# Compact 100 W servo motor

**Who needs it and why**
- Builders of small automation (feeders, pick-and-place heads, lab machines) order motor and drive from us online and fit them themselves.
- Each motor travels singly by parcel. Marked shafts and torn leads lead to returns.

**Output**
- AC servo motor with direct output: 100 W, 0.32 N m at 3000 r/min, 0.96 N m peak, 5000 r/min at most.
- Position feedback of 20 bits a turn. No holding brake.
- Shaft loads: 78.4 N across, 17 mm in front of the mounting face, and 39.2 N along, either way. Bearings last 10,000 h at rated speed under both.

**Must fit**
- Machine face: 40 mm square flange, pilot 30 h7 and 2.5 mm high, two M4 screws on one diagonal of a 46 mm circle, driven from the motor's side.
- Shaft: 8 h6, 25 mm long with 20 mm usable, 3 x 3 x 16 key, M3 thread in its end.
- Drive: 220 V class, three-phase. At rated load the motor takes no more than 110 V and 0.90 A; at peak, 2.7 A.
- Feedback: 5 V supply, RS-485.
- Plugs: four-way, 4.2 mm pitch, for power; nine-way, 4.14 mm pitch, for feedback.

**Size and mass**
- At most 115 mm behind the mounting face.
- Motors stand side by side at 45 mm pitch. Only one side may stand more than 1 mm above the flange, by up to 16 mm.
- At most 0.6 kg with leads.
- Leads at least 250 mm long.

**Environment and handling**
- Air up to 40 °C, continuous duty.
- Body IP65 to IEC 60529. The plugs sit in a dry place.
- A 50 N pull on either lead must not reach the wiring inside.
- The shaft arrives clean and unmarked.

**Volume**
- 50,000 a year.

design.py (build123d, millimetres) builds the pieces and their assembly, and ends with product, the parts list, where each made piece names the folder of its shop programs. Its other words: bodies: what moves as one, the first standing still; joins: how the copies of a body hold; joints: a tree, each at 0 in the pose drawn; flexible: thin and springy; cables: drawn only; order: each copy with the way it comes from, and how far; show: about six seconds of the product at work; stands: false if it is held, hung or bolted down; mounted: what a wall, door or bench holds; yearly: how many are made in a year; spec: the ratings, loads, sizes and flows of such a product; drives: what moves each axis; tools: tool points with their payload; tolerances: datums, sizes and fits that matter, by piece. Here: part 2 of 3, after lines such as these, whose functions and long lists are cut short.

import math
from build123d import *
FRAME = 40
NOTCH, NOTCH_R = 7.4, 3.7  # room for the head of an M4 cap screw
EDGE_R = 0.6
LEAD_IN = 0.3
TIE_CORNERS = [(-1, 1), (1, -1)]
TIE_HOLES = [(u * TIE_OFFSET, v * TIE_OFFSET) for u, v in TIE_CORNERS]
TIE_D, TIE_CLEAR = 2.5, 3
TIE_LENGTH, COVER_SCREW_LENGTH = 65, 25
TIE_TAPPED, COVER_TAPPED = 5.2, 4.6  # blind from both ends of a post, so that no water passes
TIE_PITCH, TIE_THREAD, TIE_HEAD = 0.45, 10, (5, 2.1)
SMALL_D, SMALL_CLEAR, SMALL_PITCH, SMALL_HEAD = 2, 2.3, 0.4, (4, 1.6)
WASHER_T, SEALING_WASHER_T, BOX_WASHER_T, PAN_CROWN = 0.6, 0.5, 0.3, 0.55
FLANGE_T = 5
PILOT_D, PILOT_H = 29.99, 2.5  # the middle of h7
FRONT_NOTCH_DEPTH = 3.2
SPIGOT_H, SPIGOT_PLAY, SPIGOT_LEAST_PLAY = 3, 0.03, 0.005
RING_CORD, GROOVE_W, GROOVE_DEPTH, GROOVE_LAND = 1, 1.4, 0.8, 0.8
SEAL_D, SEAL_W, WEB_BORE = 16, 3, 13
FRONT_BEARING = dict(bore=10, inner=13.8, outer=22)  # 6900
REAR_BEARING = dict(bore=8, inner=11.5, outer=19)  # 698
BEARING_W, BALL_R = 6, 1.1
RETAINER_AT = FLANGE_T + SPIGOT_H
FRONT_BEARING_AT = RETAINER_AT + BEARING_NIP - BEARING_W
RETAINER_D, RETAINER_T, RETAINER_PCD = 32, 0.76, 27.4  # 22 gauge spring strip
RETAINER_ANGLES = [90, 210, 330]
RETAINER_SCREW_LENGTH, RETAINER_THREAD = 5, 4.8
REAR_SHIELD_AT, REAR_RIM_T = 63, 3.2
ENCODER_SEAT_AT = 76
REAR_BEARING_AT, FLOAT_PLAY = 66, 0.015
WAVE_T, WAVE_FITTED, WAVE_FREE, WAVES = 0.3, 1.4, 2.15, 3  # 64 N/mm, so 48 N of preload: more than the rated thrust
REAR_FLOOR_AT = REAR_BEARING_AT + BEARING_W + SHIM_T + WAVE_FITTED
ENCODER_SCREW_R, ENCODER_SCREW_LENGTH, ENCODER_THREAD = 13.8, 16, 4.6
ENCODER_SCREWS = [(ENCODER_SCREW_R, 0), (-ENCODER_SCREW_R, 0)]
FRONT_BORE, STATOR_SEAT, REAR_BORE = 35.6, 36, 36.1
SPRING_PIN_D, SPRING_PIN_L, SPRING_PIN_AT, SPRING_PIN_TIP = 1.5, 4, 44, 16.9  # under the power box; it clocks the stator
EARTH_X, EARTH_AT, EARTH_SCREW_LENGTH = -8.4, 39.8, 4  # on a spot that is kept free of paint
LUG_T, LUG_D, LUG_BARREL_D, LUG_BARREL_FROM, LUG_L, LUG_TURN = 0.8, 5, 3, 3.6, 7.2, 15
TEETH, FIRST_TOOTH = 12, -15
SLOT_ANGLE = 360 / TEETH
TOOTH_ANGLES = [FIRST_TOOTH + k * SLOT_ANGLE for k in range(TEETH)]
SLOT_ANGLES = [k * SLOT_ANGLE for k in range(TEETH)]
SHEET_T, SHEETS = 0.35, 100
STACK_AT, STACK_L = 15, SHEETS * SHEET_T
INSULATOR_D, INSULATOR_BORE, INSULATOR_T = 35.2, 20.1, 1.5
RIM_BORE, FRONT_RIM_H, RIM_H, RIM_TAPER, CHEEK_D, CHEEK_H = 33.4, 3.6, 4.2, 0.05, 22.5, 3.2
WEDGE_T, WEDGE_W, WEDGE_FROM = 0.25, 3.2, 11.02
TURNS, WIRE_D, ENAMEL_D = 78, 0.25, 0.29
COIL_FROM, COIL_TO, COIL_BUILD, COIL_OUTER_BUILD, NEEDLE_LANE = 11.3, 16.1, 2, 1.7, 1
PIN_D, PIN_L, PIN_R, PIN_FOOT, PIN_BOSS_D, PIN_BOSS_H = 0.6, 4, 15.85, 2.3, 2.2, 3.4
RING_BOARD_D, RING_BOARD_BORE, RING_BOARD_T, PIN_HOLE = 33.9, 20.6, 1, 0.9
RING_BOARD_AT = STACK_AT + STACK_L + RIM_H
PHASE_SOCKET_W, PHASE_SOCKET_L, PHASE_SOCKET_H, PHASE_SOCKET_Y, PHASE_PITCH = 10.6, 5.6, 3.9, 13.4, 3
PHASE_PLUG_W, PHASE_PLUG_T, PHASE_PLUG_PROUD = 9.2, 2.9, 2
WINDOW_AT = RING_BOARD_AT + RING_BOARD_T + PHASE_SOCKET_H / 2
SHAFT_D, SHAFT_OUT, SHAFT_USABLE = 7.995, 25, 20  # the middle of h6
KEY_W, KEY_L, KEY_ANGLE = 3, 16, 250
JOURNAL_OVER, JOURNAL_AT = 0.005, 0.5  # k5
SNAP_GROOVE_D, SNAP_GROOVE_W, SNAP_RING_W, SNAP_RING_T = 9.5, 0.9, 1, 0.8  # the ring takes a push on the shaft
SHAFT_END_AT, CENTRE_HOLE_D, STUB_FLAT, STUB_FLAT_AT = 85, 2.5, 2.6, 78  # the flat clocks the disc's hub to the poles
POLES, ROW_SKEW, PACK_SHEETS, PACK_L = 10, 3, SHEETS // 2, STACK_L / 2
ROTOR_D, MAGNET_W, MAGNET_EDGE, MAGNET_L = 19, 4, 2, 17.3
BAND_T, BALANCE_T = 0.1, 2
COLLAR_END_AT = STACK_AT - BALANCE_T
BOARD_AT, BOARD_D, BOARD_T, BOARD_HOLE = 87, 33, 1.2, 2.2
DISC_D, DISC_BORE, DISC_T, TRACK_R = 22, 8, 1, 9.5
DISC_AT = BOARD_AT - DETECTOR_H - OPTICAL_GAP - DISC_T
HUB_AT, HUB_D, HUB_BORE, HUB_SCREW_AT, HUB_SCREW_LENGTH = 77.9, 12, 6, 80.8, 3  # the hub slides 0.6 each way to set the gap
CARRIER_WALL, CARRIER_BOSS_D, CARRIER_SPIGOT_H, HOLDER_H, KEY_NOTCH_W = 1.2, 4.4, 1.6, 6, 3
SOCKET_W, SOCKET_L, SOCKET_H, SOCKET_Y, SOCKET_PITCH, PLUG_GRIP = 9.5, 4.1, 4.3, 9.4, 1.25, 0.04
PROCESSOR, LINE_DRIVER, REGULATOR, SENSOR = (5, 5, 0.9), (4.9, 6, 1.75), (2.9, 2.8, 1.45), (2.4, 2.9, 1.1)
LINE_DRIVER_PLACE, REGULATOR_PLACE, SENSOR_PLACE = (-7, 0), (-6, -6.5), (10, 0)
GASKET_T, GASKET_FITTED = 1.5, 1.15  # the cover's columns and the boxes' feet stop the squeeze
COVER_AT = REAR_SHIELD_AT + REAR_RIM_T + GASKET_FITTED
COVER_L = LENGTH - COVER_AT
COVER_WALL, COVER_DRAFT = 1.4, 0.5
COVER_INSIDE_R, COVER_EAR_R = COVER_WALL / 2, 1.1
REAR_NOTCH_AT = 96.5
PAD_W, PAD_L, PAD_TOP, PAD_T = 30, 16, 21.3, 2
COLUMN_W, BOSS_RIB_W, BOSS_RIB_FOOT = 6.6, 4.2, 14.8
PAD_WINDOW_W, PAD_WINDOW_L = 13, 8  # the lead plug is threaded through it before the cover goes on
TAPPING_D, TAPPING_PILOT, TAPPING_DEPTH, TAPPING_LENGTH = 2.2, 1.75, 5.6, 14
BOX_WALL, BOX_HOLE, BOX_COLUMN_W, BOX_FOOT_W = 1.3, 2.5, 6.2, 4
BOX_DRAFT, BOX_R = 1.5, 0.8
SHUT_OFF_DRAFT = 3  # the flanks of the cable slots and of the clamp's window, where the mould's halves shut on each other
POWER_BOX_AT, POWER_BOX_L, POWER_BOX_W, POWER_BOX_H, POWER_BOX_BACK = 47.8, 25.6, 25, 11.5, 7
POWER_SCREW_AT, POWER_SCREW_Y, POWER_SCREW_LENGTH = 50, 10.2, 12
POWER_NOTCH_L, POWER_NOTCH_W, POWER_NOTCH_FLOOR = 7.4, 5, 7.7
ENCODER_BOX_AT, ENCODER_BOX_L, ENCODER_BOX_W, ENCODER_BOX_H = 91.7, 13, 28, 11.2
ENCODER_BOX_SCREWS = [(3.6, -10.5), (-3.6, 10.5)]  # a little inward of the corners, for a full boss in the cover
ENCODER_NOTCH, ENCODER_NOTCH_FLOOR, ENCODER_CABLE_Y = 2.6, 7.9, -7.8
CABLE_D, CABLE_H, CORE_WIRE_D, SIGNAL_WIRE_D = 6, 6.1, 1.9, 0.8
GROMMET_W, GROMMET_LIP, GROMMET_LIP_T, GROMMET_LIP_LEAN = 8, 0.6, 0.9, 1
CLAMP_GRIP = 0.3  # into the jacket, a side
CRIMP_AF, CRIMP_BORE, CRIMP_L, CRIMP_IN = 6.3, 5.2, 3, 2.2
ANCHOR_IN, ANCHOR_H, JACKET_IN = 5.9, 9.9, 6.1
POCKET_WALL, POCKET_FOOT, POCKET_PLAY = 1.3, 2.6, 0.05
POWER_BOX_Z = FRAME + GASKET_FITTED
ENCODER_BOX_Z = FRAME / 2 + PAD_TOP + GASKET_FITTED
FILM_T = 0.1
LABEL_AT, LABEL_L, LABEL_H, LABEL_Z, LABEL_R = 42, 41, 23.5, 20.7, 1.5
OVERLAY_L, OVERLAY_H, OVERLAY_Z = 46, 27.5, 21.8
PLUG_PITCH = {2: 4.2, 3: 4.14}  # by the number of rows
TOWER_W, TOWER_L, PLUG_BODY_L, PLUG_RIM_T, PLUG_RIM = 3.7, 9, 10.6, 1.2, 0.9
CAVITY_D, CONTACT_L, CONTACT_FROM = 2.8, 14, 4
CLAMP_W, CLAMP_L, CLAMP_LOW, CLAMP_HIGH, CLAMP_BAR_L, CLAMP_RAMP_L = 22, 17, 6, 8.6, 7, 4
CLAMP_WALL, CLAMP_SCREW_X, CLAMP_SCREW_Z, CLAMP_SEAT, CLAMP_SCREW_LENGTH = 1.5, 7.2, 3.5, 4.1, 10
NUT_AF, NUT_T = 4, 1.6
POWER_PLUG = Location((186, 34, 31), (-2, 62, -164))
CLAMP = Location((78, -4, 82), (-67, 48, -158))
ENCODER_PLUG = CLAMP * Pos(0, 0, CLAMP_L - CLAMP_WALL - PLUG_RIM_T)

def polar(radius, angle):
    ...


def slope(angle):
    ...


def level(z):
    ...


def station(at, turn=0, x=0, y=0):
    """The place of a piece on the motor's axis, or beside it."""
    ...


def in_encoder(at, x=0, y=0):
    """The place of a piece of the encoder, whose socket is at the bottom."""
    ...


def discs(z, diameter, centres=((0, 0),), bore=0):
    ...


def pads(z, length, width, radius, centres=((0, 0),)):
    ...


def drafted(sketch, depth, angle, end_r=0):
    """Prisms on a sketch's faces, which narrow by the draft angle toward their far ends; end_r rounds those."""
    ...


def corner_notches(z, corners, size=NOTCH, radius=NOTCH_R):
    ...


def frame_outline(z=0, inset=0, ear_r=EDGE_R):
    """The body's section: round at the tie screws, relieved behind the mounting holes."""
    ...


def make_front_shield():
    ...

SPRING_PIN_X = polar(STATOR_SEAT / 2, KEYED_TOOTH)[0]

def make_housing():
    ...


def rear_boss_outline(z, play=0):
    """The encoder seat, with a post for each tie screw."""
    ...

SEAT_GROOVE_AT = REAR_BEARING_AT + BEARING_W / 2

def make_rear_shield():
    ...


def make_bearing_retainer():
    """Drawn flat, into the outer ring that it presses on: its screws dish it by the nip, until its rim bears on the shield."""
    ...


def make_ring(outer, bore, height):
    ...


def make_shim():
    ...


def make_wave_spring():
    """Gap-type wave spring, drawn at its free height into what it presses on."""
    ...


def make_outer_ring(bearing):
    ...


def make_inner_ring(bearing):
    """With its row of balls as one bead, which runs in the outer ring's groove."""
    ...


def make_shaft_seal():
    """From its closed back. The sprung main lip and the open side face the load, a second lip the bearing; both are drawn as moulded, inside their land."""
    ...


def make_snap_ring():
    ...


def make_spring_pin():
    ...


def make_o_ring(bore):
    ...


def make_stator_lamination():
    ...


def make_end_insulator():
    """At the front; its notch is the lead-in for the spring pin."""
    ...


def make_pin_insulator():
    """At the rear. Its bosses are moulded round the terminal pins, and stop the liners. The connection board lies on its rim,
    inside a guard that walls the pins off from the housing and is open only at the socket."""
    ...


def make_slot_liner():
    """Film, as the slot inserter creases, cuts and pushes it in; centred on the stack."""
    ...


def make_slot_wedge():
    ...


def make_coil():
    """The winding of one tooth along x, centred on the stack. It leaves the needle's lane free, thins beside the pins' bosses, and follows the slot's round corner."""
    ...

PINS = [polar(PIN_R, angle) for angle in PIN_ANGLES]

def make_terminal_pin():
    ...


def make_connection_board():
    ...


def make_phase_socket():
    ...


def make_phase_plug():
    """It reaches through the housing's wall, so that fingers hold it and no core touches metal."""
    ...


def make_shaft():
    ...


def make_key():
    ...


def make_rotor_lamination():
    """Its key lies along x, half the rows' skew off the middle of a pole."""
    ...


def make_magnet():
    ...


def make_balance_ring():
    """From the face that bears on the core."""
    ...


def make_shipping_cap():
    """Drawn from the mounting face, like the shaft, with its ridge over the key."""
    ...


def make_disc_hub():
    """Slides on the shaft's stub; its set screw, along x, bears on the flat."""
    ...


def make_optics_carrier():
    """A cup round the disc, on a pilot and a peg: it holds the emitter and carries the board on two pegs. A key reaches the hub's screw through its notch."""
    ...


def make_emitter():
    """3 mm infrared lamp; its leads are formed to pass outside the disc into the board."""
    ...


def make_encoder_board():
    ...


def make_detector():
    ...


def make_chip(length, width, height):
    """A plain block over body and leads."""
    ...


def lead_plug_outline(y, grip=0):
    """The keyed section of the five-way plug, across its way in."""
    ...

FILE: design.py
def make_board_socket():
    with BuildPart() as socket:
        Box(SOCKET_W, SOCKET_L, SOCKET_H, align=(Align.CENTER, Align.CENTER, Align.MIN))
        extrude(lead_plug_outline(SOCKET_L / 2), SOCKET_L - 0.8, mode=Mode.SUBTRACT)
        chamfer(socket.faces().sort_by(Axis.Y)[-1].inner_wires()[0].edges(), LEAD_IN / 2)
    return socket.part


def make_lead_plug():
    top = SOCKET_L / 2 + 2.4
    with BuildPart() as plug:
        extrude(lead_plug_outline(top, PLUG_GRIP), top + SOCKET_L / 2 - 0.8)
        with BuildSketch(Plane.XZ.offset(-top)):
            with Locations((0, 1.9)), GridLocations(SOCKET_PITCH, 0, 5, 1):
                Circle(SIGNAL_WIRE_D / 2 + 0.05)
        extrude(amount=2, mode=Mode.SUBTRACT)
    return plug.part


COVER_PAD = Plane(origin=(0, PAD_TOP, ENCODER_BOX_AT - COVER_AT), x_dir=(1, 0, 0), z_dir=(0, -1, 0))
PAD_FOOT = Plane(origin=(0, PAD_TOP - PAD_T + 0.05, COVER_PAD.origin.Z - PAD_L / 2), z_dir=(0, 1, -slope(0.7)))
PAD_SCREWS = [(y, x) for x, y in ENCODER_BOX_SCREWS]


def encoder_room():
    """Inside the cover: a column stands on each post, and a rib takes each screw of the box. Its corners are round, but for the columns' seats."""
    post, notch, middle = ENCODER_SEAT_AT - COVER_AT, REAR_NOTCH_AT - COVER_AT, ENCODER_BOX_AT - COVER_AT
    depth = COVER_L - COVER_WALL
    with BuildPart() as room:
        add(drafted(frame_outline(0, COVER_WALL, COVER_EAR_R), depth, COVER_DRAFT))
        add(drafted(corner_notches(depth, TIE_CORNERS, COLUMN_W + 0.2, 2.8), post - depth, COVER_DRAFT), mode=Mode.SUBTRACT)
        add(drafted(corner_notches(depth, TIE_CORNERS, NOTCH + COVER_WALL, NOTCH_R + COVER_WALL), notch - COVER_L, COVER_DRAFT), mode=Mode.SUBTRACT)
        for x, z in PAD_SCREWS:
            rib = pads(depth, 2 * BOSS_RIB_W, 2 * BOSS_RIB_W, 1, [(x + math.copysign(BOSS_RIB_W / 2, x), BOSS_RIB_FOOT + BOSS_RIB_W)])
            add(drafted(rib, middle + z - BOSS_RIB_W / 2 - depth, COVER_DRAFT), mode=Mode.SUBTRACT)
        fillet([edge for edge in room.edges().filter_by_position(Axis.Z, post + 1, COVER_L) if not edge.is_interior], COVER_INSIDE_R)
    return room.part


def make_encoder_cover():
    post, notch = ENCODER_SEAT_AT - COVER_AT, REAR_NOTCH_AT - COVER_AT
    with BuildPart() as cover:
        add(drafted(frame_outline(), COVER_L, COVER_DRAFT))
        add(drafted(corner_notches(COVER_L, TIE_CORNERS, NOTCH + 0.1), notch - COVER_L, 1), mode=Mode.SUBTRACT)
        fillet(cover.edges().group_by(Axis.Z)[-1], EDGE_R / 2)
        add(drafted(COVER_PAD * pads(PAD_T, PAD_W, PAD_L, BOX_R), -PAD_T, 1)[0].split(PAD_FOOT))
        add(encoder_room(), mode=Mode.SUBTRACT)
        add(drafted(discs(notch, TIE_CLEAR + 0.2, TIE_HOLES), post - notch, COVER_DRAFT), mode=Mode.SUBTRACT)
        add(drafted(COVER_PAD * pads(0, PAD_WINDOW_W, PAD_WINDOW_L, 1.5), 2 * PAD_T, 1), mode=Mode.SUBTRACT)
        add(drafted(COVER_PAD * discs(0, TAPPING_PILOT, PAD_SCREWS), TAPPING_DEPTH, COVER_DRAFT), mode=Mode.SUBTRACT)
    return cover.part


def make_cover_gasket():
    with BuildPart() as gasket:
        extrude(frame_outline(0, 0.1), GASKET_T)
        extrude(rear_boss_outline(0, 0.05), GASKET_T, mode=Mode.SUBTRACT)
    return gasket.part


# ---------------------------------------------------------------- cable boxes

def arch(x, y, width, lean=SHUT_OFF_DRAFT):
    """The grommet's outline across x: round over the cable, with flanks that lean out to its foot."""
    with BuildSketch(Plane.YZ.offset(x)) as outline:
        with BuildLine():
            crown = CenterArc((y, CABLE_H), width / 2, 180 - lean, 2 * lean - 180)
            flare = width / 2 / math.cos(math.radians(lean)) + CABLE_H * slope(lean)
            Polyline(crown @ 0, (y - flare, 0), (y + flare, 0), crown @ 1)
        make_face()
    return outline.sketch


def power_box_block(inset):
    """The box's outside, or the room that lies a wall inside it."""
    length, height = POWER_BOX_L - 2 * inset, POWER_BOX_H - inset
    back = Plane(origin=(length / 2 - 0.05, 0, 0), z_dir=(1, 0, slope(POWER_BOX_BACK)))
    notches = [(POWER_SCREW_AT - POWER_BOX_AT, way * POWER_BOX_W / 2) for way in (-1, 1)]
    with BuildPart() as block:
        add(drafted(pads(0, length, POWER_BOX_W - 2 * inset, BOX_R), height, BOX_DRAFT))
        split(bisect_by=back, keep=Keep.BOTTOM)
        fillet(block.faces().sort_by(Axis.Z)[-1].edges(), BOX_R / 2)
        notch = pads(height, POWER_NOTCH_L + 2 * inset, 2 * (POWER_NOTCH_W + inset), 2.4 + inset, notches)
        add(drafted(notch, POWER_NOTCH_FLOOR - POWER_BOX_H, BOX_DRAFT), mode=Mode.SUBTRACT)
    return block.part


def screw_columns(z, screws, width):
    """A column round each screw, run into the side wall."""
    return pads(z, width, 2 * width, width / 2 - 0.1, [(x, y + math.copysign(width / 2, y)) for x, y in screws])


def anchor_pocket(front, y, ceiling):
    """Walls that hang from a box's ceiling, beside and behind the grommet's block. The cores leave between the rear two."""
    half, end, depth = GROMMET_W / 2 + GROMMET_LIP + POCKET_PLAY, front + ANCHOR_IN + POCKET_PLAY, POCKET_FOOT - ceiling
    with BuildSketch(level(ceiling)) as walls:
        with Locations((front + BOX_WALL / 2, y)):
            Rectangle(end + POCKET_WALL - front - BOX_WALL / 2, 2 * (half + POCKET_WALL), align=(Align.MIN, Align.CENTER))
            Rectangle(end - front - BOX_WALL / 2, 2 * half, align=(Align.MIN, Align.CENTER), mode=Mode.SUBTRACT)
            Rectangle(2 * ANCHOR_IN, CABLE_D + 0.4, align=(Align.MIN, Align.CENTER), mode=Mode.SUBTRACT)
    return drafted(walls.sketch, depth, 1)


POWER_BOX_SCREWS = [(POWER_SCREW_AT - POWER_BOX_AT, way * POWER_SCREW_Y) for way in (-1, 1)]


def make_power_box():
    with BuildPart() as room:
        add(power_box_block(BOX_WALL))
        add(drafted(screw_columns(POWER_NOTCH_FLOOR, POWER_BOX_SCREWS, BOX_COLUMN_W), -POWER_NOTCH_FLOOR, 1), mode=Mode.SUBTRACT)
        add(anchor_pocket(-POWER_BOX_L / 2, 0, POWER_BOX_H - BOX_WALL), mode=Mode.SUBTRACT)
    with BuildPart() as box:
        add(power_box_block(0))
        add(room.part, mode=Mode.SUBTRACT)
        extrude(arch(-POWER_BOX_L / 2, 0, GROMMET_W), 2 * BOX_WALL, mode=Mode.SUBTRACT)
        extrude(screw_columns(0, POWER_BOX_SCREWS, BOX_FOOT_W) & pads(0, POWER_BOX_L, POWER_BOX_W - 0.2, BOX_R), GASKET_FITTED, dir=(0, 0, -1))
        add(drafted(discs(POWER_NOTCH_FLOOR, BOX_HOLE, POWER_BOX_SCREWS), -POWER_NOTCH_FLOOR - GASKET_FITTED, 0.5), mode=Mode.SUBTRACT)
    return box.part


def encoder_box_block(inset):
    reach = 2 * ENCODER_NOTCH
    notches = [(x + math.copysign(reach - ENCODER_NOTCH, x), y + math.copysign(reach - ENCODER_NOTCH, y)) for x, y in ENCODER_BOX_SCREWS]
    with BuildPart() as block:
        add(drafted(pads(0, ENCODER_BOX_L - 2 * inset, ENCODER_BOX_W - 2 * inset, BOX_R), ENCODER_BOX_H - inset, BOX_DRAFT))
        fillet(block.faces().sort_by(Axis.Z)[-1].edges(), BOX_R / 2)
        notch = pads(ENCODER_BOX_H - inset, 2 * (reach + inset), 2 * (reach + inset), ENCODER_NOTCH + inset, notches)
        add(drafted(notch, ENCODER_NOTCH_FLOOR - ENCODER_BOX_H, BOX_DRAFT), mode=Mode.SUBTRACT)
    return block.part


def corner_columns(z, screws, width):
    """A column round each screw, run into its corner."""
    return pads(z, 2 * width, 2 * width, width / 2, [(x + math.copysign(width / 2, x), y + math.copysign(width / 2, y)) for x, y in screws])


def make_encoder_box():
    with BuildPart() as room:
        add(encoder_box_block(BOX_WALL))
        add(drafted(corner_columns(ENCODER_NOTCH_FLOOR, ENCODER_BOX_SCREWS, BOX_COLUMN_W), -ENCODER_NOTCH_FLOOR, 1), mode=Mode.SUBTRACT)
        add(anchor_pocket(-ENCODER_BOX_L / 2, ENCODER_CABLE_Y, ENCODER_BOX_H - BOX_WALL), mode=Mode.SUBTRACT)
    with BuildPart() as box:
        add(encoder_box_block(0))
        add(room.part, mode=Mode.SUBTRACT)
        extrude(arch(-ENCODER_BOX_L / 2, ENCODER_CABLE_Y, GROMMET_W), 2 * BOX_WALL, mode=Mode.SUBTRACT)
        extrude(corner_columns(0, ENCODER_BOX_SCREWS, BOX_FOOT_W) & pads(0, ENCODER_BOX_L - 0.2, ENCODER_BOX_W - 0.2, BOX_R), GASKET_FITTED, dir=(0, 0, -1))
        add(drafted(discs(ENCODER_NOTCH_FLOOR, BOX_HOLE, ENCODER_BOX_SCREWS), -ENCODER_NOTCH_FLOOR - GASKET_FITTED, 0.5), mode=Mode.SUBTRACT)
    return box.part


def crimp_outline(bore=0):
    with BuildSketch(Plane.YZ.offset(CRIMP_IN)) as outline:
        with Locations((0, CABLE_H)):
            RegularPolygon(CRIMP_AF / 2, 6, major_radius=False)
            if bore:
                Circle(bore / 2, mode=Mode.SUBTRACT)
    return outline.sketch


def make_crimp_ring():
    """As crimped into the jacket, where it lies in the grommet."""
    with BuildPart() as ring:
        extrude(crimp_outline(CRIMP_BORE), CRIMP_L)
    return ring.part


def jacket_outline(x):
    with BuildSketch(Plane.YZ.offset(x)) as outline:
        with Locations((0, CABLE_H)):
            Circle(CABLE_D / 2)
    return outline.sketch


def make_grommet():
    """Fills a box's slot, with a lip outside the wall and a block inside it. Its origin is at the foot of the wall's outer face."""
    lean, wide = CABLE_H * slope(BOX_DRAFT), GROMMET_W + 2 * GROMMET_LIP
    with BuildPart() as grommet:
        extrude(arch(lean, 0, GROMMET_W + 0.3), BOX_WALL)
        extrude(arch(lean, 0, wide, GROMMET_LIP_LEAN), -GROMMET_LIP_T)
        with Locations((lean + BOX_WALL, 0, 0)):
            Box(ANCHOR_IN - lean - BOX_WALL, wide, ANCHOR_H, align=(Align.MIN, Align.CENTER, Align.MIN))
        extrude(jacket_outline(0), 2 * ANCHOR_IN, both=True, mode=Mode.SUBTRACT)
        extrude(crimp_outline(), CRIMP_L, mode=Mode.SUBTRACT)
    return grommet.part


def box_gasket(length, width, columns, screws, cable_y):
    """A frame under a box's rim and grommet. It passes inside the screws' feet, so that their holes lie outside the seal."""
    with BuildPart() as gasket:
        extrude(pads(0, length, width, BOX_R), GASKET_T)
        extrude(pads(0, length - 2 * BOX_WALL - 0.4, width - 2 * BOX_WALL - 0.4, BOX_R), GASKET_T, mode=Mode.SUBTRACT)
        extrude(columns(0, screws, BOX_COLUMN_W + 0.2) & pads(0, length, width, BOX_R), GASKET_T)
        extrude(pads(0, BOX_WALL + 2 * GROMMET_LIP_T + 0.2, GROMMET_W + 2, BOX_R, [(BOX_WALL / 2 - length / 2 + 0.2, cable_y)]), GASKET_T)
        extrude(columns(0, screws, BOX_FOOT_W + 0.1), GASKET_T, mode=Mode.SUBTRACT)
    return gasket.part


def make_power_gasket():
    return box_gasket(POWER_BOX_L, POWER_BOX_W, screw_columns, POWER_BOX_SCREWS, 0)


def make_encoder_gasket():
    return box_gasket(ENCODER_BOX_L, ENCODER_BOX_W, corner_columns, ENCODER_BOX_SCREWS, ENCODER_CABLE_Y)


def make_earth_lug():
    with BuildPart() as lug:
        extrude(discs(0, LUG_D), LUG_T)
        Box(LUG_BARREL_FROM + 1, LUG_BARREL_D - 0.6, LUG_T, align=(Align.MIN, Align.CENTER, Align.MIN))
        with BuildSketch(Plane.YZ.offset(LUG_BARREL_FROM)):
            with Locations((0, LUG_BARREL_D / 2 + 0.3)):
                Circle(LUG_BARREL_D / 2)
                Circle(CORE_WIRE_D / 2 + 0.02, mode=Mode.SUBTRACT)
        extrude(amount=LUG_L - LUG_BARREL_FROM)
        extrude(discs(0, TIE_D + 0.2), LUG_T, mode=Mode.SUBTRACT)
    return lug.part


# ---------------------------------------------------------------- plugs and label

def cavities(rows):
    """Centres of a square plug's cavities, in the order of their numbers."""
    return [((column - (rows - 1) / 2) * PLUG_PITCH[rows], (row - (rows - 1) / 2) * PLUG_PITCH[rows]) for row in range(rows) for column in range(rows)]


def plug_width(rows):
    return rows * PLUG_PITCH[rows] + 1.2


def make_plug(rows, rim_x, rim_y):
    side, top = plug_width(rows), plug_width(rows) / 2
    with BuildPart() as plug:
        extrude(pads(0, side, side, 0.3), PLUG_BODY_L)
        extrude(pads(0, side + 2 * rim_x, side + 2 * rim_y, 0.3), PLUG_RIM_T)
        extrude(pads(PLUG_BODY_L, TOWER_W, TOWER_W, 0.6, cavities(rows)), TOWER_L)
        extrude(discs(0, CAVITY_D, cavities(rows)), PLUG_BODY_L + TOWER_L, mode=Mode.SUBTRACT)
        with BuildSketch(Plane.YZ):
            latch = [(0, 8.4), (2, 8.4), (2, 3), (4, 3), (4, 4.2), (3.2, 4.6), (3.2, 16.6), (2.2, 18), (0.9, 16.6), (0.9, 15.2), (2, 15.2), (2, 9.8), (0, 9.8)]
            Polygon(*[(top + y, z) for y, z in latch], align=None)
        extrude(amount=TOWER_W / 2, both=True)
    return plug.part


def make_contact():
    with BuildPart() as contact:
        extrude(discs(0, CAVITY_D), CONTACT_L)
        extrude(discs(0, CORE_WIRE_D + 0.1), 4, mode=Mode.SUBTRACT)
        extrude(discs(CONTACT_L, CAVITY_D - 0.6), -7, mode=Mode.SUBTRACT)
    return contact.part


def clamp_window():
    """The way out of the hood, which passes the plug's body and stops its rim."""
    window = plug_width(3) + 0.1
    return drafted(pads(0, window * (1 + slope(SHUT_OFF_DRAFT)), 3 * CLAMP_WALL, 0.5, [(0, CLAMP_L)]), window / 2, SHUT_OFF_DRAFT)[0]


def clamp_seat():
    """The bar's groove, which grips the jacket."""
    with BuildSketch(Plane.XZ) as seat:
        Circle(CABLE_D / 2 - CLAMP_GRIP)
    return seat.sketch


def make_clamp_half():
    """One of two like halves: a bar that grips the jacket and a hood that holds the plug's rim. It lies on its joint face, along y."""
    hood, lip, window = CLAMP_BAR_L + CLAMP_RAMP_L, CLAMP_L - CLAMP_WALL, plug_width(3) + 0.1
    inner = CLAMP_W - 2 * CLAMP_WALL

    def side_view(*points):
        with BuildSketch(Plane.YZ) as sketch:
            Polygon(*points, align=None)
        return sketch.sketch

    with BuildPart() as room:
        add(drafted(pads(0, inner, lip - CLAMP_BAR_L, BOX_R, [(0, (lip + CLAMP_BAR_L) / 2)]), CLAMP_HIGH, 0.6))
        ceiling = side_view((0, 0), (0, CLAMP_LOW - CLAMP_WALL), (CLAMP_BAR_L + 0.5, CLAMP_LOW - CLAMP_WALL), (hood + 0.5, window / 2), (CLAMP_L, window / 2), (CLAMP_L, 0))
        extrude(ceiling, CLAMP_W, both=True, mode=Mode.INTERSECT)
        ribs = pads(0, 2 * (inner - window) / 2, CLAMP_WALL, 0.3, [(way * inner / 2, lip - PLUG_RIM_T - CLAMP_WALL / 2 - 0.05) for way in (-1, 1)])
        add(drafted(ribs, CLAMP_HIGH, -0.5), mode=Mode.SUBTRACT)
    with BuildPart() as half:
        add(drafted(pads(0, CLAMP_W, CLAMP_L, BOX_R, [(0, CLAMP_L / 2)]), CLAMP_HIGH, 1))
        extrude(side_view((0, 0), (0, CLAMP_LOW), (CLAMP_BAR_L, CLAMP_LOW), (hood, CLAMP_HIGH), (CLAMP_L, CLAMP_HIGH), (CLAMP_L, 0)), CLAMP_W, both=True, mode=Mode.INTERSECT)
        add(room.part, mode=Mode.SUBTRACT)
        add(clamp_window(), mode=Mode.SUBTRACT)
        extrude(clamp_seat(), -CLAMP_BAR_L - 1, mode=Mode.SUBTRACT)
        screws = [(way * CLAMP_SCREW_X, CLAMP_SCREW_Z) for way in (1, -1)]
        add(drafted(discs(0, SMALL_CLEAR, screws), CLAMP_SEAT, 0.6), mode=Mode.SUBTRACT)
        add(drafted(discs(CLAMP_LOW, 2 * SMALL_D + 0.4, screws[:1]), CLAMP_SEAT - CLAMP_LOW, 1), mode=Mode.SUBTRACT)
        with BuildSketch(level(CLAMP_LOW), mode=Mode.PRIVATE) as nut:
            with Locations(screws[1]):
                RegularPolygon(NUT_AF / 2 + 0.04, 6, major_radius=False)
        add(drafted(nut.sketch, CLAMP_SEAT - CLAMP_LOW, 1), mode=Mode.SUBTRACT)
    return half.part


def make_label():
    with BuildPart() as label:
        extrude(pads(0, LABEL_L, LABEL_H, LABEL_R), FILM_T)
    return label.part


def make_label_overlay():
    with BuildPart() as film:
        extrude(pads(0, OVERLAY_L, OVERLAY_H, 0.5), FILM_T)
    return film.part


# ---------------------------------------------------------------- standard parts

def make_screw(d, length, head_d, head_h):
    """A pan head with a cross recess."""
    with BuildPart() as screw:
        extrude(discs(0, head_d), head_h)
        fillet(screw.edges().sort_by(Axis.Z)[-1], head_h * PAN_CROWN)
        extrude(discs(0, d), -length)
        chamfer(screw.edges().sort_by(Axis.Z)[0], 0.12 * d)
        with BuildSketch(level(head_h)):
            Rectangle(d, d / 4)
            Rectangle(d / 4, d)
        extrude(amount=-head_h / 2, mode=Mode.SUBTRACT)
    return screw.part


def make_tie_screw():
    """Longer than any stock M2.5: headed, with a rolled thread at its tip."""
    return make_screw(TIE_D, TIE_LENGTH, *TIE_HEAD)


def make_set_screw(d, length):
    with BuildPart() as screw:
        extrude(discs(0, d), -length)
        chamfer(screw.edges().sort_by(Axis.Z)[0], 0.12 * d)
        with BuildSketch():
            RegularPolygon(0.26 * d, 6, major_radius=False)
        extrude(amount=-0.4 * length, mode=Mode.SUBTRACT)
    return screw.part


def make_nut():
    with BuildPart() as nut:
        with BuildSketch():
            RegularPolygon(NUT_AF / 2, 6, major_radius=False)
            Circle(SMALL_D / 2, mode=Mode.SUBTRACT)
        extrude(amount=NUT_T)
    return nut.part


# ---------------------------------------------------------------- places

FLIP = Rot(180, 0, 0)
STACK_END_AT = STACK_AT + STACK_L
POWER_BOX = Pos(POWER_BOX_AT, 0, POWER_BOX_Z)
ENCODER_BOX = Pos(ENCODER_BOX_AT, 0, ENCODER_BOX_Z)
POWER_JACKET = POWER_BOX * Location((JACKET_IN - POWER_BOX_L / 2, 0, CABLE_H), (0, -90, 0))
ENCODER_JACKET = ENCODER_BOX * Location((JACKET_IN - ENCODER_BOX_L / 2, ENCODER_CABLE_Y, CABLE_H), (0, -90, 0))
UNDER_BOX = Pos(0, 0, -(GASKET_T + GASKET_FITTED) / 2)
EARTH = Pos(EARTH_AT, EARTH_X, FRAME) * Rot(0, 0, LUG_TURN)
SOCKET = in_encoder(BOARD_AT + BOARD_T, y=SOCKET_Y)
PHASE_SOCKET = station(RING_BOARD_AT + RING_BOARD_T, y=PHASE_SOCKET_Y)
GROMMETS = [POWER_BOX * Pos(-POWER_BOX_L / 2, 0, 0), ENCODER_BOX * Pos(-ENCODER_BOX_L / 2, ENCODER_CABLE_Y, 0)]
BOX_SCREW_SEATS = [[POWER_BOX * Pos(x, y, POWER_NOTCH_FLOOR) for x, y in POWER_BOX_SCREWS], [ENCODER_BOX * Pos(x, y, ENCODER_NOTCH_FLOOR) for x, y in ENCODER_BOX_SCREWS]]
MIDDLE_AT = STACK_AT + PACK_L
PACKS = [station(MIDDLE_AT, KEY_ANGLE) * FLIP, station(MIDDLE_AT, KEY_ANGLE)]
CLAMP_HALVES = [CLAMP * Rot(0, 0, turn) * Rot(90, 0, 0) for turn in (180, 0)]
MAGNET_PLACES = [(STACK_AT + (row + 0.5) * PACK_L - MAGNET_L / 2, KEY_ANGLE + (row - 0.5) * ROW_SKEW + k * 360 / POLES) for row in range(2) for k in range(POLES)]
SIGNAL_PINS = [1, 4, 7, 8, 9]

if __name__ == "__main__":
    stator_sheet, rotor_sheet, coil = make_stator_lamination(), make_rotor_lamination(), make_coil()
    liner, wedge, terminal_pin, crimp_ring = make_slot_liner(), make_slot_wedge(), make_terminal_pin(), make_crimp_ring()
    magnet, balance_ring, grommet, contact, clamp_half, nut = make_magnet(), make_balance_ring(), make_grommet(), make_contact(), make_clamp_half(), make_nut()
    washer, sealing_washer, box_washer = make_ring(5.1, 2.6, WASHER_T), make_ring(6, 2.7, SEALING_WASHER_T), make_ring(5, 2.2, BOX_WASHER_T)
    tie_screw, cover_screw, earth_screw = make_tie_screw(), *(make_screw(TIE_D, n, *TIE_HEAD) for n in (COVER_SCREW_LENGTH, EARTH_SCREW_LENGTH))
    retainer_screw, board_screw, box_screw, clamp_screw = (make_screw(SMALL_D, n, *SMALL_HEAD) for n in (RETAINER_SCREW_LENGTH, ENCODER_SCREW_LENGTH, POWER_SCREW_LENGTH, CLAMP_SCREW_LENGTH))
    tapping_screw = make_screw(TAPPING_D, TAPPING_LENGTH, 4.2, 1.8)
    groove = GROOVE_LAND + GROOVE_W / 2
    assembly = Compound(children=[
        station(FLANGE_T) * make_housing(),  # Housing-1
        station(0) * make_front_shield(),  # Front shield-1
        station(REAR_SHIELD_AT) * make_rear_shield(),  # Rear shield-1
        station(COVER_AT) * make_encoder_cover(),  # Encoder cover-1
        station(COVER_AT - (GASKET_T + GASKET_FITTED) / 2) * make_cover_gasket(),  # Cover gasket-1
        station(FLANGE_T + groove) * make_o_ring(FRONT_BORE - 2 * GROOVE_DEPTH),  # Front O-ring-1
        station(REAR_SHIELD_AT - groove) * make_o_ring(REAR_BORE - 2 * GROOVE_DEPTH),  # Rear O-ring-1
        station(SEAT_GROOVE_AT) * make_o_ring(REAR_BEARING["outer"]),  # Bearing O-ring-1
        station(SEAL_W - PILOT_H) * FLIP * make_shaft_seal(),  # Shaft seal-1
        station(FRONT_BEARING_AT - SNAP_RING_T) * make_snap_ring(),  # Snap ring-1
        station(FRONT_BEARING_AT) * make_outer_ring(FRONT_BEARING),  # Front bearing outer-1
        station(FRONT_BEARING_AT) * make_inner_ring(FRONT_BEARING),  # Front bearing inner-1
        station(REAR_BEARING_AT) * make_outer_ring(REAR_BEARING),  # Rear bearing outer-1
        station(REAR_BEARING_AT) * make_inner_ring(REAR_BEARING),  # Rear bearing inner-1
        station(RETAINER_AT) * make_bearing_retainer(),  # Bearing retainer-1
        *[station(RETAINER_AT + RETAINER_T, 0, *polar(RETAINER_PCD / 2, a)) * retainer_screw for a in RETAINER_ANGLES],  # Retainer screw
        station(REAR_BEARING_AT + BEARING_W) * make_shim(),  # Shim-1

        station(REAR_FLOOR_AT - WAVE_FITTED / 2 + 0.1) * make_wave_spring(),  # Wave spring-1
        *[station(FRONT_NOTCH_DEPTH - WASHER_T, 0, *hole) * FLIP * tie_screw for hole in TIE_HOLES],  # Tie screw
        *[station(REAR_NOTCH_AT + SEALING_WASHER_T, 0, *hole) * cover_screw for hole in TIE_HOLES],  # Cover screw
        *[station(FRONT_NOTCH_DEPTH - WASHER_T, 0, *hole) * washer for hole in TIE_HOLES],  # Spring washer
        *[station(REAR_NOTCH_AT, 0, *hole) * sealing_washer for hole in TIE_HOLES],  # Sealing washer
        *[station(STACK_AT + k * SHEET_T) * stator_sheet for k in range(SHEETS)],  # Stator lamination
        Pos(SPRING_PIN_AT, SPRING_PIN_X, FRAME / 2 + SPRING_PIN_TIP) * make_spring_pin(),  # Spring pin-1
        station(STACK_AT) * make_end_insulator(),  # End insulator-1
        station(STACK_END_AT) * make_pin_insulator(),  # Pin insulator-1
        *[station(STACK_END_AT + PIN_FOOT, 0, *place) * terminal_pin for place in PINS],  # Terminal pin
        *[station(MIDDLE_AT, a) * liner for a in SLOT_ANGLES],  # Slot liner
        *[station(MIDDLE_AT, a) * Location(Plane.YZ.offset(WEDGE_FROM)) * wedge for a in SLOT_ANGLES],  # Slot wedge
        *[station(MIDDLE_AT, a) * coil for a in TOOTH_ANGLES],  # Coil
        station(RING_BOARD_AT) * make_connection_board(),  # Connection board-1
        PHASE_SOCKET * make_phase_socket(),  # Phase socket-1
        PHASE_SOCKET * make_phase_plug(),  # Phase plug-1
        station(0, KEY_ANGLE) * make_shaft(),  # Shaft-1
        station(0, KEY_ANGLE) * make_key(),  # Key-1
        station(0, KEY_ANGLE) * make_shipping_cap(),  # Shipping cap-1
        *[place * Pos(0, 0, k * SHEET_T) * rotor_sheet for place in PACKS for k in range(PACK_SHEETS)],  # Rotor lamination
        *[station(at, turn) * magnet for at, turn in MAGNET_PLACES],  # Magnet
        *[place * Pos(0, 0, PACK_L) * balance_ring for place in PACKS],  # Balance ring
        station(COLLAR_END_AT) * make_ring(ROTOR_D + 2 * BAND_T, ROTOR_D, STACK_L + 2 * BALANCE_T),  # Magnet band-1
        station(HUB_AT, KEY_ANGLE) * make_disc_hub(),  # Disc hub-1
        station(HUB_SCREW_AT, KEY_ANGLE) * Location(Plane.YZ.offset(STUB_FLAT + HUB_SCREW_LENGTH)) * make_set_screw(TIE_D, HUB_SCREW_LENGTH),  # Hub screw-1
        station(DISC_AT) * make_ring(DISC_D, DISC_BORE, DISC_T),  # Code disc-1
        in_encoder(ENCODER_SEAT_AT) * make_optics_carrier(),  # Optics carrier-1
        in_encoder(ENCODER_SEAT_AT + CARRIER_WALL, y=-TRACK_R) * make_emitter(),  # Emitter-1
        in_encoder(BOARD_AT) * make_encoder_board(),  # Encoder board-1
        in_encoder(BOARD_AT, y=-TRACK_R) * make_detector(),  # Detector-1
        in_encoder(BOARD_AT + BOARD_T) * make_chip(*PROCESSOR),  # Encoder processor-1
        in_encoder(BOARD_AT + BOARD_T, *LINE_DRIVER_PLACE) * make_chip(*LINE_DRIVER),  # Line driver-1
        in_encoder(BOARD_AT + BOARD_T, *REGULATOR_PLACE) * make_chip(*REGULATOR),  # Regulator-1
        in_encoder(BOARD_AT + BOARD_T, *SENSOR_PLACE) * make_chip(*SENSOR),  # Temperature sensor-1
        SOCKET * make_board_socket(),  # Board socket-1
        SOCKET * make_lead_plug(),  # Lead plug-1
        *[station(BOARD_AT + BOARD_T, 0, *hole) * board_screw for hole in ENCODER_SCREWS],  # Board screw
        POWER_BOX * make_power_box(),  # Power box-1
        POWER_BOX * UNDER_BOX * make_power_gasket(),  # Power gasket-1
        *[seat * Pos(0, 0, BOX_WASHER_T) * box_screw for seat in BOX_SCREW_SEATS[0]],  # Power box screw
        ENCODER_BOX * make_encoder_box(),  # Encoder box-1
        ENCODER_BOX * UNDER_BOX * make_encoder_gasket(),  # Encoder gasket-1
        *[seat * Pos(0, 0, BOX_WASHER_T) * tapping_screw for seat in BOX_SCREW_SEATS[1]],  # Encoder box screw
        *[seat * box_washer for seats in BOX_SCREW_SEATS for seat in seats],  # Box washer
        *[place * grommet for place in GROMMETS],  # Grommet
        *[place * crimp_ring for place in GROMMETS],  # Crimp ring
        EARTH * make_earth_lug(),  # Earth lug-1
        EARTH * Pos(0, 0, LUG_T) * washer,  # Spring washer-3
        EARTH * Pos(0, 0, LUG_T + WASHER_T) * earth_screw,  # Earth screw-1
        POWER_PLUG * make_plug(2, 0, PLUG_RIM),  # Power plug-1
        ENCODER_PLUG * make_plug(3, PLUG_RIM, 0),  # Encoder plug-1
        *[POWER_PLUG * Pos(x, y, CONTACT_FROM) * contact for x, y in cavities(2)],  # Contact
        *[ENCODER_PLUG * Pos(*cavities(3)[pin - 1], CONTACT_FROM) * contact for pin in SIGNAL_PINS],  # Contact
        *[place * clamp_half for place in CLAMP_HALVES],  # Clamp half
        *[place * Pos(CLAMP_SCREW_X, CLAMP_SCREW_Z, CLAMP_SEAT) * clamp_screw for place in CLAMP_HALVES],  # Clamp screw
        *[place * Pos(-CLAMP_SCREW_X, CLAMP_SCREW_Z, CLAMP_SEAT) * nut for place in CLAMP_HALVES],  # Clamp nut
        Location((LABEL_AT, -FRAME / 2, LABEL_Z), (90, 0, 0)) * make_label(),  # Label-1
        Location((LABEL_AT, -FRAME / 2 - FILM_T, OVERLAY_Z), (90, 0, 0)) * make_label_overlay(),  # Label overlay-1
    ])


def copies(piece, count, first=1):
    return [f"{piece}-{k}" for k in range(first, first + count)]


def made(name, material, finish, **more):
    return {name: {"folder": name.lower().replace(" ", "_"), "material": material, "finish": finish, **more}}


def thread(male, start, end):
    return {"male": male, "d": TIE_D, "pitch": TIE_PITCH, "from": list(start), "to": list(end)}


def fit(drawn, z, nominal, under, over):
    """The limits of a round face at z, from those of its nominal size."""
    return {"at": [-drawn / 2, 0, z], "size": [round(nominal + limit - drawn, 3) for limit in (under, over)]}


def cable(d, finish, *stops):
    """A cable through points; a stop may be (point, direction), else it heads from its neighbour before to the one after."""
    points = [Vector(s[0] if len(s) == 2 else s) for s in stops]
    through = []
    for k, (stop, point) in enumerate(zip(stops, points)):
        way = Vector(stop[1]) if len(stop) == 2 else (points[k + 1] - point).normalized() + (point - points[k - 1]).normalized()
        through.append(["frame", [round(v, 2) for v in point], [round(v, 3) for v in way.normalized()]])
    return {"d": d, "finish": finish, "through": through}


def on(place, point, way=(0, 0, 1)):
    """A point and a direction of a placed piece, in the product's frame."""
    at = (place * Pos(*point)).position
    return at, (place * Pos(*(Vector(point) + Vector(way)))).position - at


FORWARD, BACK, UP, DOWN = (-1, 0, 0), (1, 0, 0), (0, 0, 1), (0, 0, -1)
POWER_JACKET_END = Location((155, 32, 17), (0, 76, 0))
CORE_COLOURS = ["red plastic", "white plastic", "black plastic", "#8fb020 plastic"]
SIGNAL_COLOURS = ["blue plastic", "#20304f plastic", "brown plastic", "grey plastic", "tin"]
CORE_LAY_R, SIGNAL_LAY_R, SIGNAL_PITCH, LOOP_R, LOOP_Y = 1.4, 0.75, 0.85, 4.2, 8


def phase_core(across, lay):
    """From the jacket's end in the box, in a quarter turn down into the phase plug."""
    top, bend = FRAME + PHASE_PLUG_PROUD, 3.1 * CORE_WIRE_D
    return (on(POWER_JACKET, (*polar(CORE_LAY_R, lay), 0), DOWN), ((WINDOW_AT - bend, across, top + bend), BACK), ((WINDOW_AT, across, top), DOWN), ((WINDOW_AT, across, top - 3), DOWN))


def earth_core(lay):
    """The longest core: it loops under the phases and comes forward to its lug, so that a pull on the lead strains it last."""
    barrel = [on(EARTH, (x, 0, LUG_BARREL_D / 2 + 0.3), FORWARD) for x in (LUG_L, LUG_BARREL_FROM + 1)]
    return (on(POWER_JACKET, (*polar(CORE_LAY_R, lay), 0), (-0.15, 0.6, -1)), ((48.4, 5.2, 44.6), (1, 0.1, -0.2)), ((54.3, -0.4, 42.6), (0, -1, -0.15)), *barrel)


def coil_ends(tooth):
    """A coil's end on its pin, and for every other coil the link to its neighbour. The two turns round the pin aren't drawn"""
    way, top = 1 if 90 < tooth < 270 else -1, STACK_END_AT + INSULATOR_T + COIL_BUILD
    side, wrap = station(0, tooth), STACK_END_AT + (PIN_BOSS_H + RIM_H) / 2
    pin = polar(PIN_R, way * SLOT_ANGLE / 2)
    ends = [(on(side, (PIN_R - 1, way * 0.6, top), (0.2, way, 0.15)), on(side, (pin[0], pin[1] - way * PIN_D / 2, wrap), (0, way, 0)))]
    if TOOTH_ANGLES.index(tooth) % 2 == 0:
        ends.append([on(station(0, tooth + k * SLOT_ANGLE), (PIN_R - 2, 0.6 - 1.2 * k, top), (0, 1, 0.1 - 0.2 * k)) for k in (0, 1)])
    return ends


def plug_core(pin):
    """Bare of its jacket, with a quarter twist, into its contact."""
    x, y = cavities(2)[pin]
    lay = math.degrees(math.atan2(y, x))
    return (on(POWER_JACKET_END, (*polar(CORE_LAY_R, lay + 105), 0)), on(POWER_PLUG, (*polar(CORE_LAY_R + 0.3, lay - 50), -14), (0, 0, 1)),
            on(POWER_PLUG, (x, y, 0)), on(POWER_PLUG, (x, y, CONTACT_FROM + 2)))


def board_wire(k):
    """From the jacket's end down through the cover's window, and in a loop of 75 that lets the cover be held clear of the lead plug."""
    lane, across = (2 - k) * SIGNAL_PITCH, (k - 2) * SOCKET_PITCH
    mouth, _ = on(SOCKET, (across, SOCKET_L / 2 + 2, 1.9))
    x, low, turn = mouth.X + 6 * SIGNAL_WIRE_D, mouth.Z, ENCODER_BOX_AT + 2.1
    left, right = (0, 1, 0), (0, -1, 0)
    box = [on(ENCODER_JACKET, (*polar(SIGNAL_LAY_R, (30, 100, 310, 170, 240)[k]), 0), (0, 0.5, -1)),
           ((turn, -LOOP_R, ENCODER_BOX_Z + 5.2 + lane), (0, 1, -0.1)), ((turn, lane, ENCODER_BOX_Z + 0.8), DOWN)]
    loop = [((x, lane, low + 6 * LOOP_R), DOWN), ((x, -LOOP_R, low + 5 * LOOP_R - lane), right), ((x, -LOOP_Y, low + 5 * LOOP_R - lane), right),
            ((x, lane - LOOP_Y - LOOP_R, low + 4 * LOOP_R), DOWN), ((x, -LOOP_Y, low + 3 * LOOP_R + lane), left), ((x, LOOP_Y, low + 3 * LOOP_R + lane), left),
            ((x, lane + LOOP_Y + LOOP_R, low + 2 * LOOP_R), DOWN), ((x, LOOP_Y, low + LOOP_R - lane), right), ((x, LOOP_R, low + LOOP_R - lane), right), ((x, lane, low), DOWN)]
    return (*box, *loop, (((x + mouth.X) / 2, (lane + mouth.Y) / 2, low - 3 * SIGNAL_WIRE_D), FORWARD), (mouth, UP))


def plug_wire(pin):
    x, y = cavities(3)[pin - 1]
    return (on(CLAMP, (x / 3, y / 3, CLAMP_BAR_L + 0.5)), on(ENCODER_PLUG, (x, y, 0.5)), on(ENCODER_PLUG, (x, y, CONTACT_FROM + 4)))


# Supply, all from the drive in its cabinet:
#   U, V, W   110 V AC, 0.90 A, 2.7 A peak   power plug 1, 2, 3 -> cores of 0.5 mm2 -> phase plug -> connection board J1 -> pins -> coils -> star pin
#   earth                                    power plug 4 -> green and yellow core -> lug on the housing
#   +5 V, 0 V, 0.1 A                         encoder plug 7, 8 -> encoder board J1.3, J1.4 -> 3.3 V regulator, emitter
#   T+, T-    RS-485                         encoder plug 1, 4 -> J1.1, J1.2 -> TVS array -> line driver; shield: plug 9 -> J1.5
#   temperature                              sensor on the encoder board -> processor -> line driver, with the position; the drive cuts the phases at its limit
# There is no brake, fan, fuse or stop button: the drive limits the current and cuts the phases.
# Inside a jacket the cores aren't drawn
CABLES = [
    cable(CABLE_D, "black rubber", on(POWER_JACKET, (0, 0, 0)), on(POWER_JACKET, (0, 0, JACKET_IN + 1)), (20, -3, 57), (10, -3, 69), (1, 1, 77), (-7, 9, 81), (-14, 19, 77),
          (-16, 28, 65), (-12, 34, 48), (-5, 37, 31), (5, 37, 18), (26, 36, 10), (62, 35, 7), (112, 33, 10), on(POWER_JACKET_END, (0, 0, 0))),
    cable(CABLE_D, "black rubber", on(ENCODER_JACKET, (0, 0, 0)), on(ENCODER_JACKET, (0, 0, JACKET_IN + 1)), (70, -10, 56), (64, -11, 66), (62, -11, 76), (67, -11, 88), (77, -7, 97),
          (92, -1, 102), (106, 6, 100), (115, 18, 88), (116, 31, 72), (107, 40, 61), (89, 44, 56), (68, 40, 56), (51, 27, 55), (43, 8, 57), (44, -7, 61), (50, -18, 67),
          (60, -21, 74), on(CLAMP, (0, 0, 0)), on(CLAMP, (0, 0, CLAMP_BAR_L + 0.5))),
    *[cable(CORE_WIRE_D, colour, *phase_core(way * PHASE_PITCH, lay)) for colour, way, lay in zip(CORE_COLOURS, (1, 0, -1), (45, 315, 225))],
    cable(CORE_WIRE_D, CORE_COLOURS[3], *earth_core(135)),
    *[cable(ENAMEL_D, "copper", *end) for tooth in TOOTH_ANGLES for end in coil_ends(tooth)],
    *[cable(CORE_WIRE_D, colour, *plug_core(pin)) for pin, colour in enumerate(CORE_COLOURS)],
    *[cable(SIGNAL_WIRE_D, colour, *board_wire(k)) for k, colour in enumerate(SIGNAL_COLOURS)],
    *[cable(SIGNAL_WIRE_D, colour, *plug_wire(pin)) for pin, colour in zip(SIGNAL_PINS, SIGNAL_COLOURS)],
]

ROTOR = ["Shaft-1", "Key-1", "Shipping cap-1", "Snap ring-1", "Front bearing inner-1", "Rear bearing inner-1", "Magnet band-1", "Disc hub-1", "Hub screw-1", "Code disc-1",
         *copies("Rotor lamination", SHEETS), *copies("Magnet", 2 * POLES), *copies("Balance ring", 2)]
STATOR_SHEETS, ROTOR_SHEETS = copies("Stator lamination", SHEETS), copies("Rotor lamination", SHEETS)
FRONT_PACK, REAR_PACK = ROTOR_SHEETS[:PACK_SHEETS], ROTOR_SHEETS[PACK_SHEETS:]
BOARD_CHIPS = ["Encoder processor-1", "Line driver-1", "Regulator-1", "Temperature sensor-1"]
COILS, LINERS, WEDGES, TERMINAL_PINS = copies("Coil", TEETH), copies("Slot liner", TEETH), copies("Slot wedge", TEETH), copies("Terminal pin", len(PINS))


def put(names, way, travel):
    return {"put": [names] if isinstance(names, str) else names, "from": [round(v, 4) for v in way], "travel": travel}


def group(name, first, *steps):
    return {"group": name, "steps": [{"put": [first]}, *steps]}


def pack(name, sheets, way):
    """Stacked and locked in the stamping die, and handled as one from there on."""
    return group(name, sheets[0], *[put(sheet, way, 2) for sheet in sheets[1:]])


def moulded_over(name, piece, *inserts):
    return {"group": name, "steps": [{"put": list(inserts)}, {"put": [piece], "in_place": "poured"}]}


def radial(angle):
    return (0, *polar(1, angle))


def axis_of(place, way=(0, 0, 1)):
    return tuple(on(place, (0, 0, 0), way)[1])


ORDER = [
    {"put": ["Housing-1"]}, put("Spring pin-1", UP, 6),
    group("stator", "End insulator-1", pack("stator pack", STATOR_SHEETS, BACK), put("@stator pack", BACK, 5),
          moulded_over("pin end", "Pin insulator-1", *TERMINAL_PINS), put("@pin end", BACK, 5), put(LINERS, FORWARD, 42),
          *[{"put": [coil], "in_place": "wound"} for coil in COILS], put(WEDGES, FORWARD, 42),
          group("ring board", "Connection board-1", put("Phase socket-1", BACK, 5)), put("@ring board", BACK, 5)),
    put("@stator", BACK, 60),  # into the warmed housing, its notch along the spring pin
    group("front end", "Front shield-1", put(["Front bearing outer-1", "Front bearing inner-1"], BACK, 12), put("Bearing retainer-1", BACK, 10),
          put(copies("Retainer screw", 3), BACK, 10), put("Front O-ring-1", BACK, 8),
          group("rotor", "Shaft-1", put("Balance ring-1", BACK, 75),
                pack("front pack", FRONT_PACK, FORWARD), put("@front pack", BACK, 75), pack("rear pack", REAR_PACK, BACK), put("@rear pack", BACK, 60),
                *[put(name, radial(turn), 8) for name, (_, turn) in zip(copies("Magnet", 2 * POLES), MAGNET_PLACES)], put("Balance ring-2", BACK, 40),
                {"put": ["Magnet band-1"], "in_place": "wound"}, put(["Rear bearing outer-1", "Rear bearing inner-1"], BACK, 22)),
          put("@rotor", BACK, 45), put("Snap ring-1", FORWARD, 30)),  # a tube through the seal's empty seat backs the inner ring, then drives the snap ring home
    put("@front end", FORWARD, 90),
    group("rear end", "Rear shield-1", put("Wave spring-1", FORWARD, 20), put("Shim-1", FORWARD, 20), put("Bearing O-ring-1", FORWARD, 12), put("Rear O-ring-1", FORWARD, 8)),
    put("@rear end", BACK, 30),
    put(copies("Spring washer", 2), FORWARD, 10), put(copies("Tie screw", 2), FORWARD, 75),
    put("Shaft seal-1", FORWARD, 30),
    put("Optics carrier-1", BACK, 15), put("Emitter-1", BACK, 15),
    # The hub is slid up to a gauge that lies on the carrier's rim, which sets the optical gap within 0.05, and is clamped there.
    group("hub", "Disc hub-1", put("Hub screw-1", radial(KEY_ANGLE), 5)), put("@hub", BACK, 15),
    # The disc is laid on wet UV adhesive with its index over the set screw. While the shaft turns in its own bearings,
    # it is nudged under a camera until its track runs true within 0.002, and then cured.
    put("Code disc-1", BACK, 8),
    # The board stores the commutation offset, and the error that is left against a master encoder.
    group("board", "Encoder board-1", put("Detector-1", FORWARD, 5), put(["Board socket-1", *BOARD_CHIPS], BACK, 5)), put("@board", BACK, 10),
    put(copies("Board screw", 2), BACK, 20), put("Cover gasket-1", BACK, 30),
    # The cover comes with its box and lead on it. The lead is plugged in in the open, and its loop folds into the cover.
    group("cover", "Encoder cover-1", put("Encoder gasket-1", UP, 5), moulded_over("encoder lead", "Grommet-2", "Crimp ring-2"), put("@encoder lead", UP, 5),
          put("Encoder box-1", UP, 15), put(copies("Box washer", 2, 3), UP, 8), put(copies("Encoder box screw", 2), UP, 18)),
    put("Lead plug-1", DOWN, 12), put("@cover", BACK, 35), put(copies("Sealing washer", 2), BACK, 10), put(copies("Cover screw", 2), BACK, 30),
    # The power lead comes last, with its grommet, lug and plugs on it; earth is connected first.
    put("Power gasket-1", UP, 8), put("Earth lug-1", UP, 5), put("Spring washer-3", UP, 5), put("Earth screw-1", UP, 8),
    put("Phase plug-1", UP, 12), moulded_over("power lead", "Grommet-1", "Crimp ring-1"), put("@power lead", UP, 5),
    put("Power box-1", UP, 15), put(copies("Box washer", 2), UP, 8), put(copies("Power box screw", 2), UP, 16),
    group("power plug", "Power plug-1", put(copies("Contact", 4), axis_of(POWER_PLUG, DOWN), 20)), put("@power plug", axis_of(POWER_PLUG), 20),
    group("encoder plug", "Encoder plug-1", put(copies("Contact", 5, 5), axis_of(CLAMP, DOWN), 20),
          *[put(f"Clamp half-{k + 1}", axis_of(place), 15) for k, place in enumerate(CLAMP_HALVES)],
          *[put(f"Clamp nut-{k + 1}", axis_of(place), 8) for k, place in enumerate(CLAMP_HALVES)],
          *[put(f"Clamp screw-{k + 1}", axis_of(place), 15) for k, place in enumerate(CLAMP_HALVES)]),
    put("@encoder plug", axis_of(CLAMP), 20),
    put("Key-1", radial(KEY_ANGLE), 6), put("Shipping cap-1", FORWARD, 28), put("Label-1", (0, -1, 0), 5), put("Label overlay-1", (0, -1, 0), 5),
]

JOINS = [
    # The dimples lock each pack; impregnating varnish holds insulators, liners, wedges and coils, and coats pins and board.
    *[[a, b, "press"] for sheets in (STATOR_SHEETS, FRONT_PACK, REAR_PACK) for a, b in zip(sheets, sheets[1:])],
    *[[sheet, "Housing-1", "press"] for sheet in STATOR_SHEETS], ["Spring pin-1", "Housing-1", "press"],
    ["End insulator-1", STATOR_SHEETS[0], "glue"], ["Pin insulator-1", STATOR_SHEETS[-1], "glue"],
    *[[coil, end, "linked"] for coil in COILS for end in ("End insulator-1", "Pin insulator-1")],
    *[[liner, other, "glue"] for liner, coil, wedge in zip(LINERS, COILS, WEDGES) for other in (coil, wedge)],
    *[["Pin insulator-1", pin, "overmould"] for pin in TERMINAL_PINS],
    *[[part, "Connection board-1", "solder"] for part in (*TERMINAL_PINS, "Phase socket-1")],
    *[[piece, "Shaft-1", "press"] for piece in [*ROTOR_SHEETS, *copies("Balance ring", 2), "Front bearing inner-1", "Rear bearing inner-1", "Key-1", "Shipping cap-1"]],
    # Each magnet is glued to fifty sheets of the core, between ribs that take its torque; only its bond to the band is listed
    *[[magnet, "Magnet band-1", "glue"] for magnet in copies("Magnet", 2 * POLES)],
    *[["Magnet band-1", ring, "glue"] for ring in copies("Balance ring", 2)],
    ["Shaft seal-1", "Front shield-1", "press"],
    *[[grommet, ring, "overmould"] for grommet, ring in zip(copies("Grommet", 2), copies("Crimp ring", 2))],
    ["Code disc-1", "Disc hub-1", "glue"],
    # Thread-locker. Retainer, board, cover, power box and clamp screws come with it as a dry patch, which isn't listed
    ["Hub screw-1", "Disc hub-1", "glue"],
    ["Emitter-1", "Optics carrier-1", "glue"],
    *[[part, "Encoder board-1", "solder"] for part in ("Emitter-1", "Detector-1", "Board socket-1", *BOARD_CHIPS)],
    # Lead plug and phase plug also latch, and each contact is crimped on its core and locks in its cavity by lances
    ["Lead plug-1", "Board socket-1", "press"], ["Phase plug-1", "Phase socket-1", "press"],
    *[[contact, "Power plug-1", "press"] for contact in copies("Contact", 4)],
    *[[contact, "Encoder plug-1", "press"] for contact in copies("Contact", 5, 5)],
    ["Label-1", "Housing-1", "glue"], ["Label overlay-1", "Label-1", "glue"],
]

SPIGOT_LANDS = [GROOVE_LAND / 2, SPIGOT_H - 2 * LEAD_IN]
TOLERANCES = {
    "Shaft": {"features": [
        fit(SHAFT_D, KEY_L - SHAFT_OUT, round(SHAFT_D), -0.009, 0),  # h6
        *[fit(bearing["bore"] + JOURNAL_OVER, at + BEARING_W / 2, bearing["bore"], 0.001, 0.007)  # k5
          for bearing, at in ((FRONT_BEARING, FRONT_BEARING_AT), (REAR_BEARING, REAR_BEARING_AT))]]},
    "Front shield": {"features": [
        fit(PILOT_D, -PILOT_H / 2, round(PILOT_D), -0.021, 0),  # h7
        *[fit(FRONT_BORE - SPIGOT_PLAY, FLANGE_T + z, FRONT_BORE, -SPIGOT_PLAY, -SPIGOT_LEAST_PLAY) for z in SPIGOT_LANDS]]},
    "Rear shield": {"features": [
        *[fit(REAR_BEARING["outer"] + FLOAT_PLAY, SEAT_GROOVE_AT - REAR_SHIELD_AT + way * GROOVE_W, REAR_BEARING["outer"], 0.007, 0.02) for way in (-1, 1)],  # G6
        *[fit(REAR_BORE - SPIGOT_PLAY, -z, REAR_BORE, -SPIGOT_PLAY, -SPIGOT_LEAST_PLAY) for z in SPIGOT_LANDS]]},
}

BLACK_PAINT, BLACK_PLASTIC, BLACK_SCREW = "#1d1916 paint", "#1d1916 plastic", "blackened steel"

product = {
    "name": "AC servo motor, 40 mm frame, 100 W",
    "yearly": 50000,
    "pieces": {
        **made("Housing", "aluminium 6063-T6", BLACK_PAINT, inside="aluminium"),
        **made("Front shield", "aluminium A380", "aluminium"),
        **made("Rear shield", "aluminium A380", BLACK_PAINT, threads=[thread(False, (*hole, 0), (*hole, TIE_TAPPED)) for hole in TIE_HOLES]),
        **made("Tie screw", "bolt steel 23MnB4", BLACK_SCREW, threads=[thread(True, (0, 0, TIE_THREAD - TIE_LENGTH), (0, 0, -TIE_LENGTH))]),
        **made("Encoder cover", "PBT-GF30", BLACK_PLASTIC),
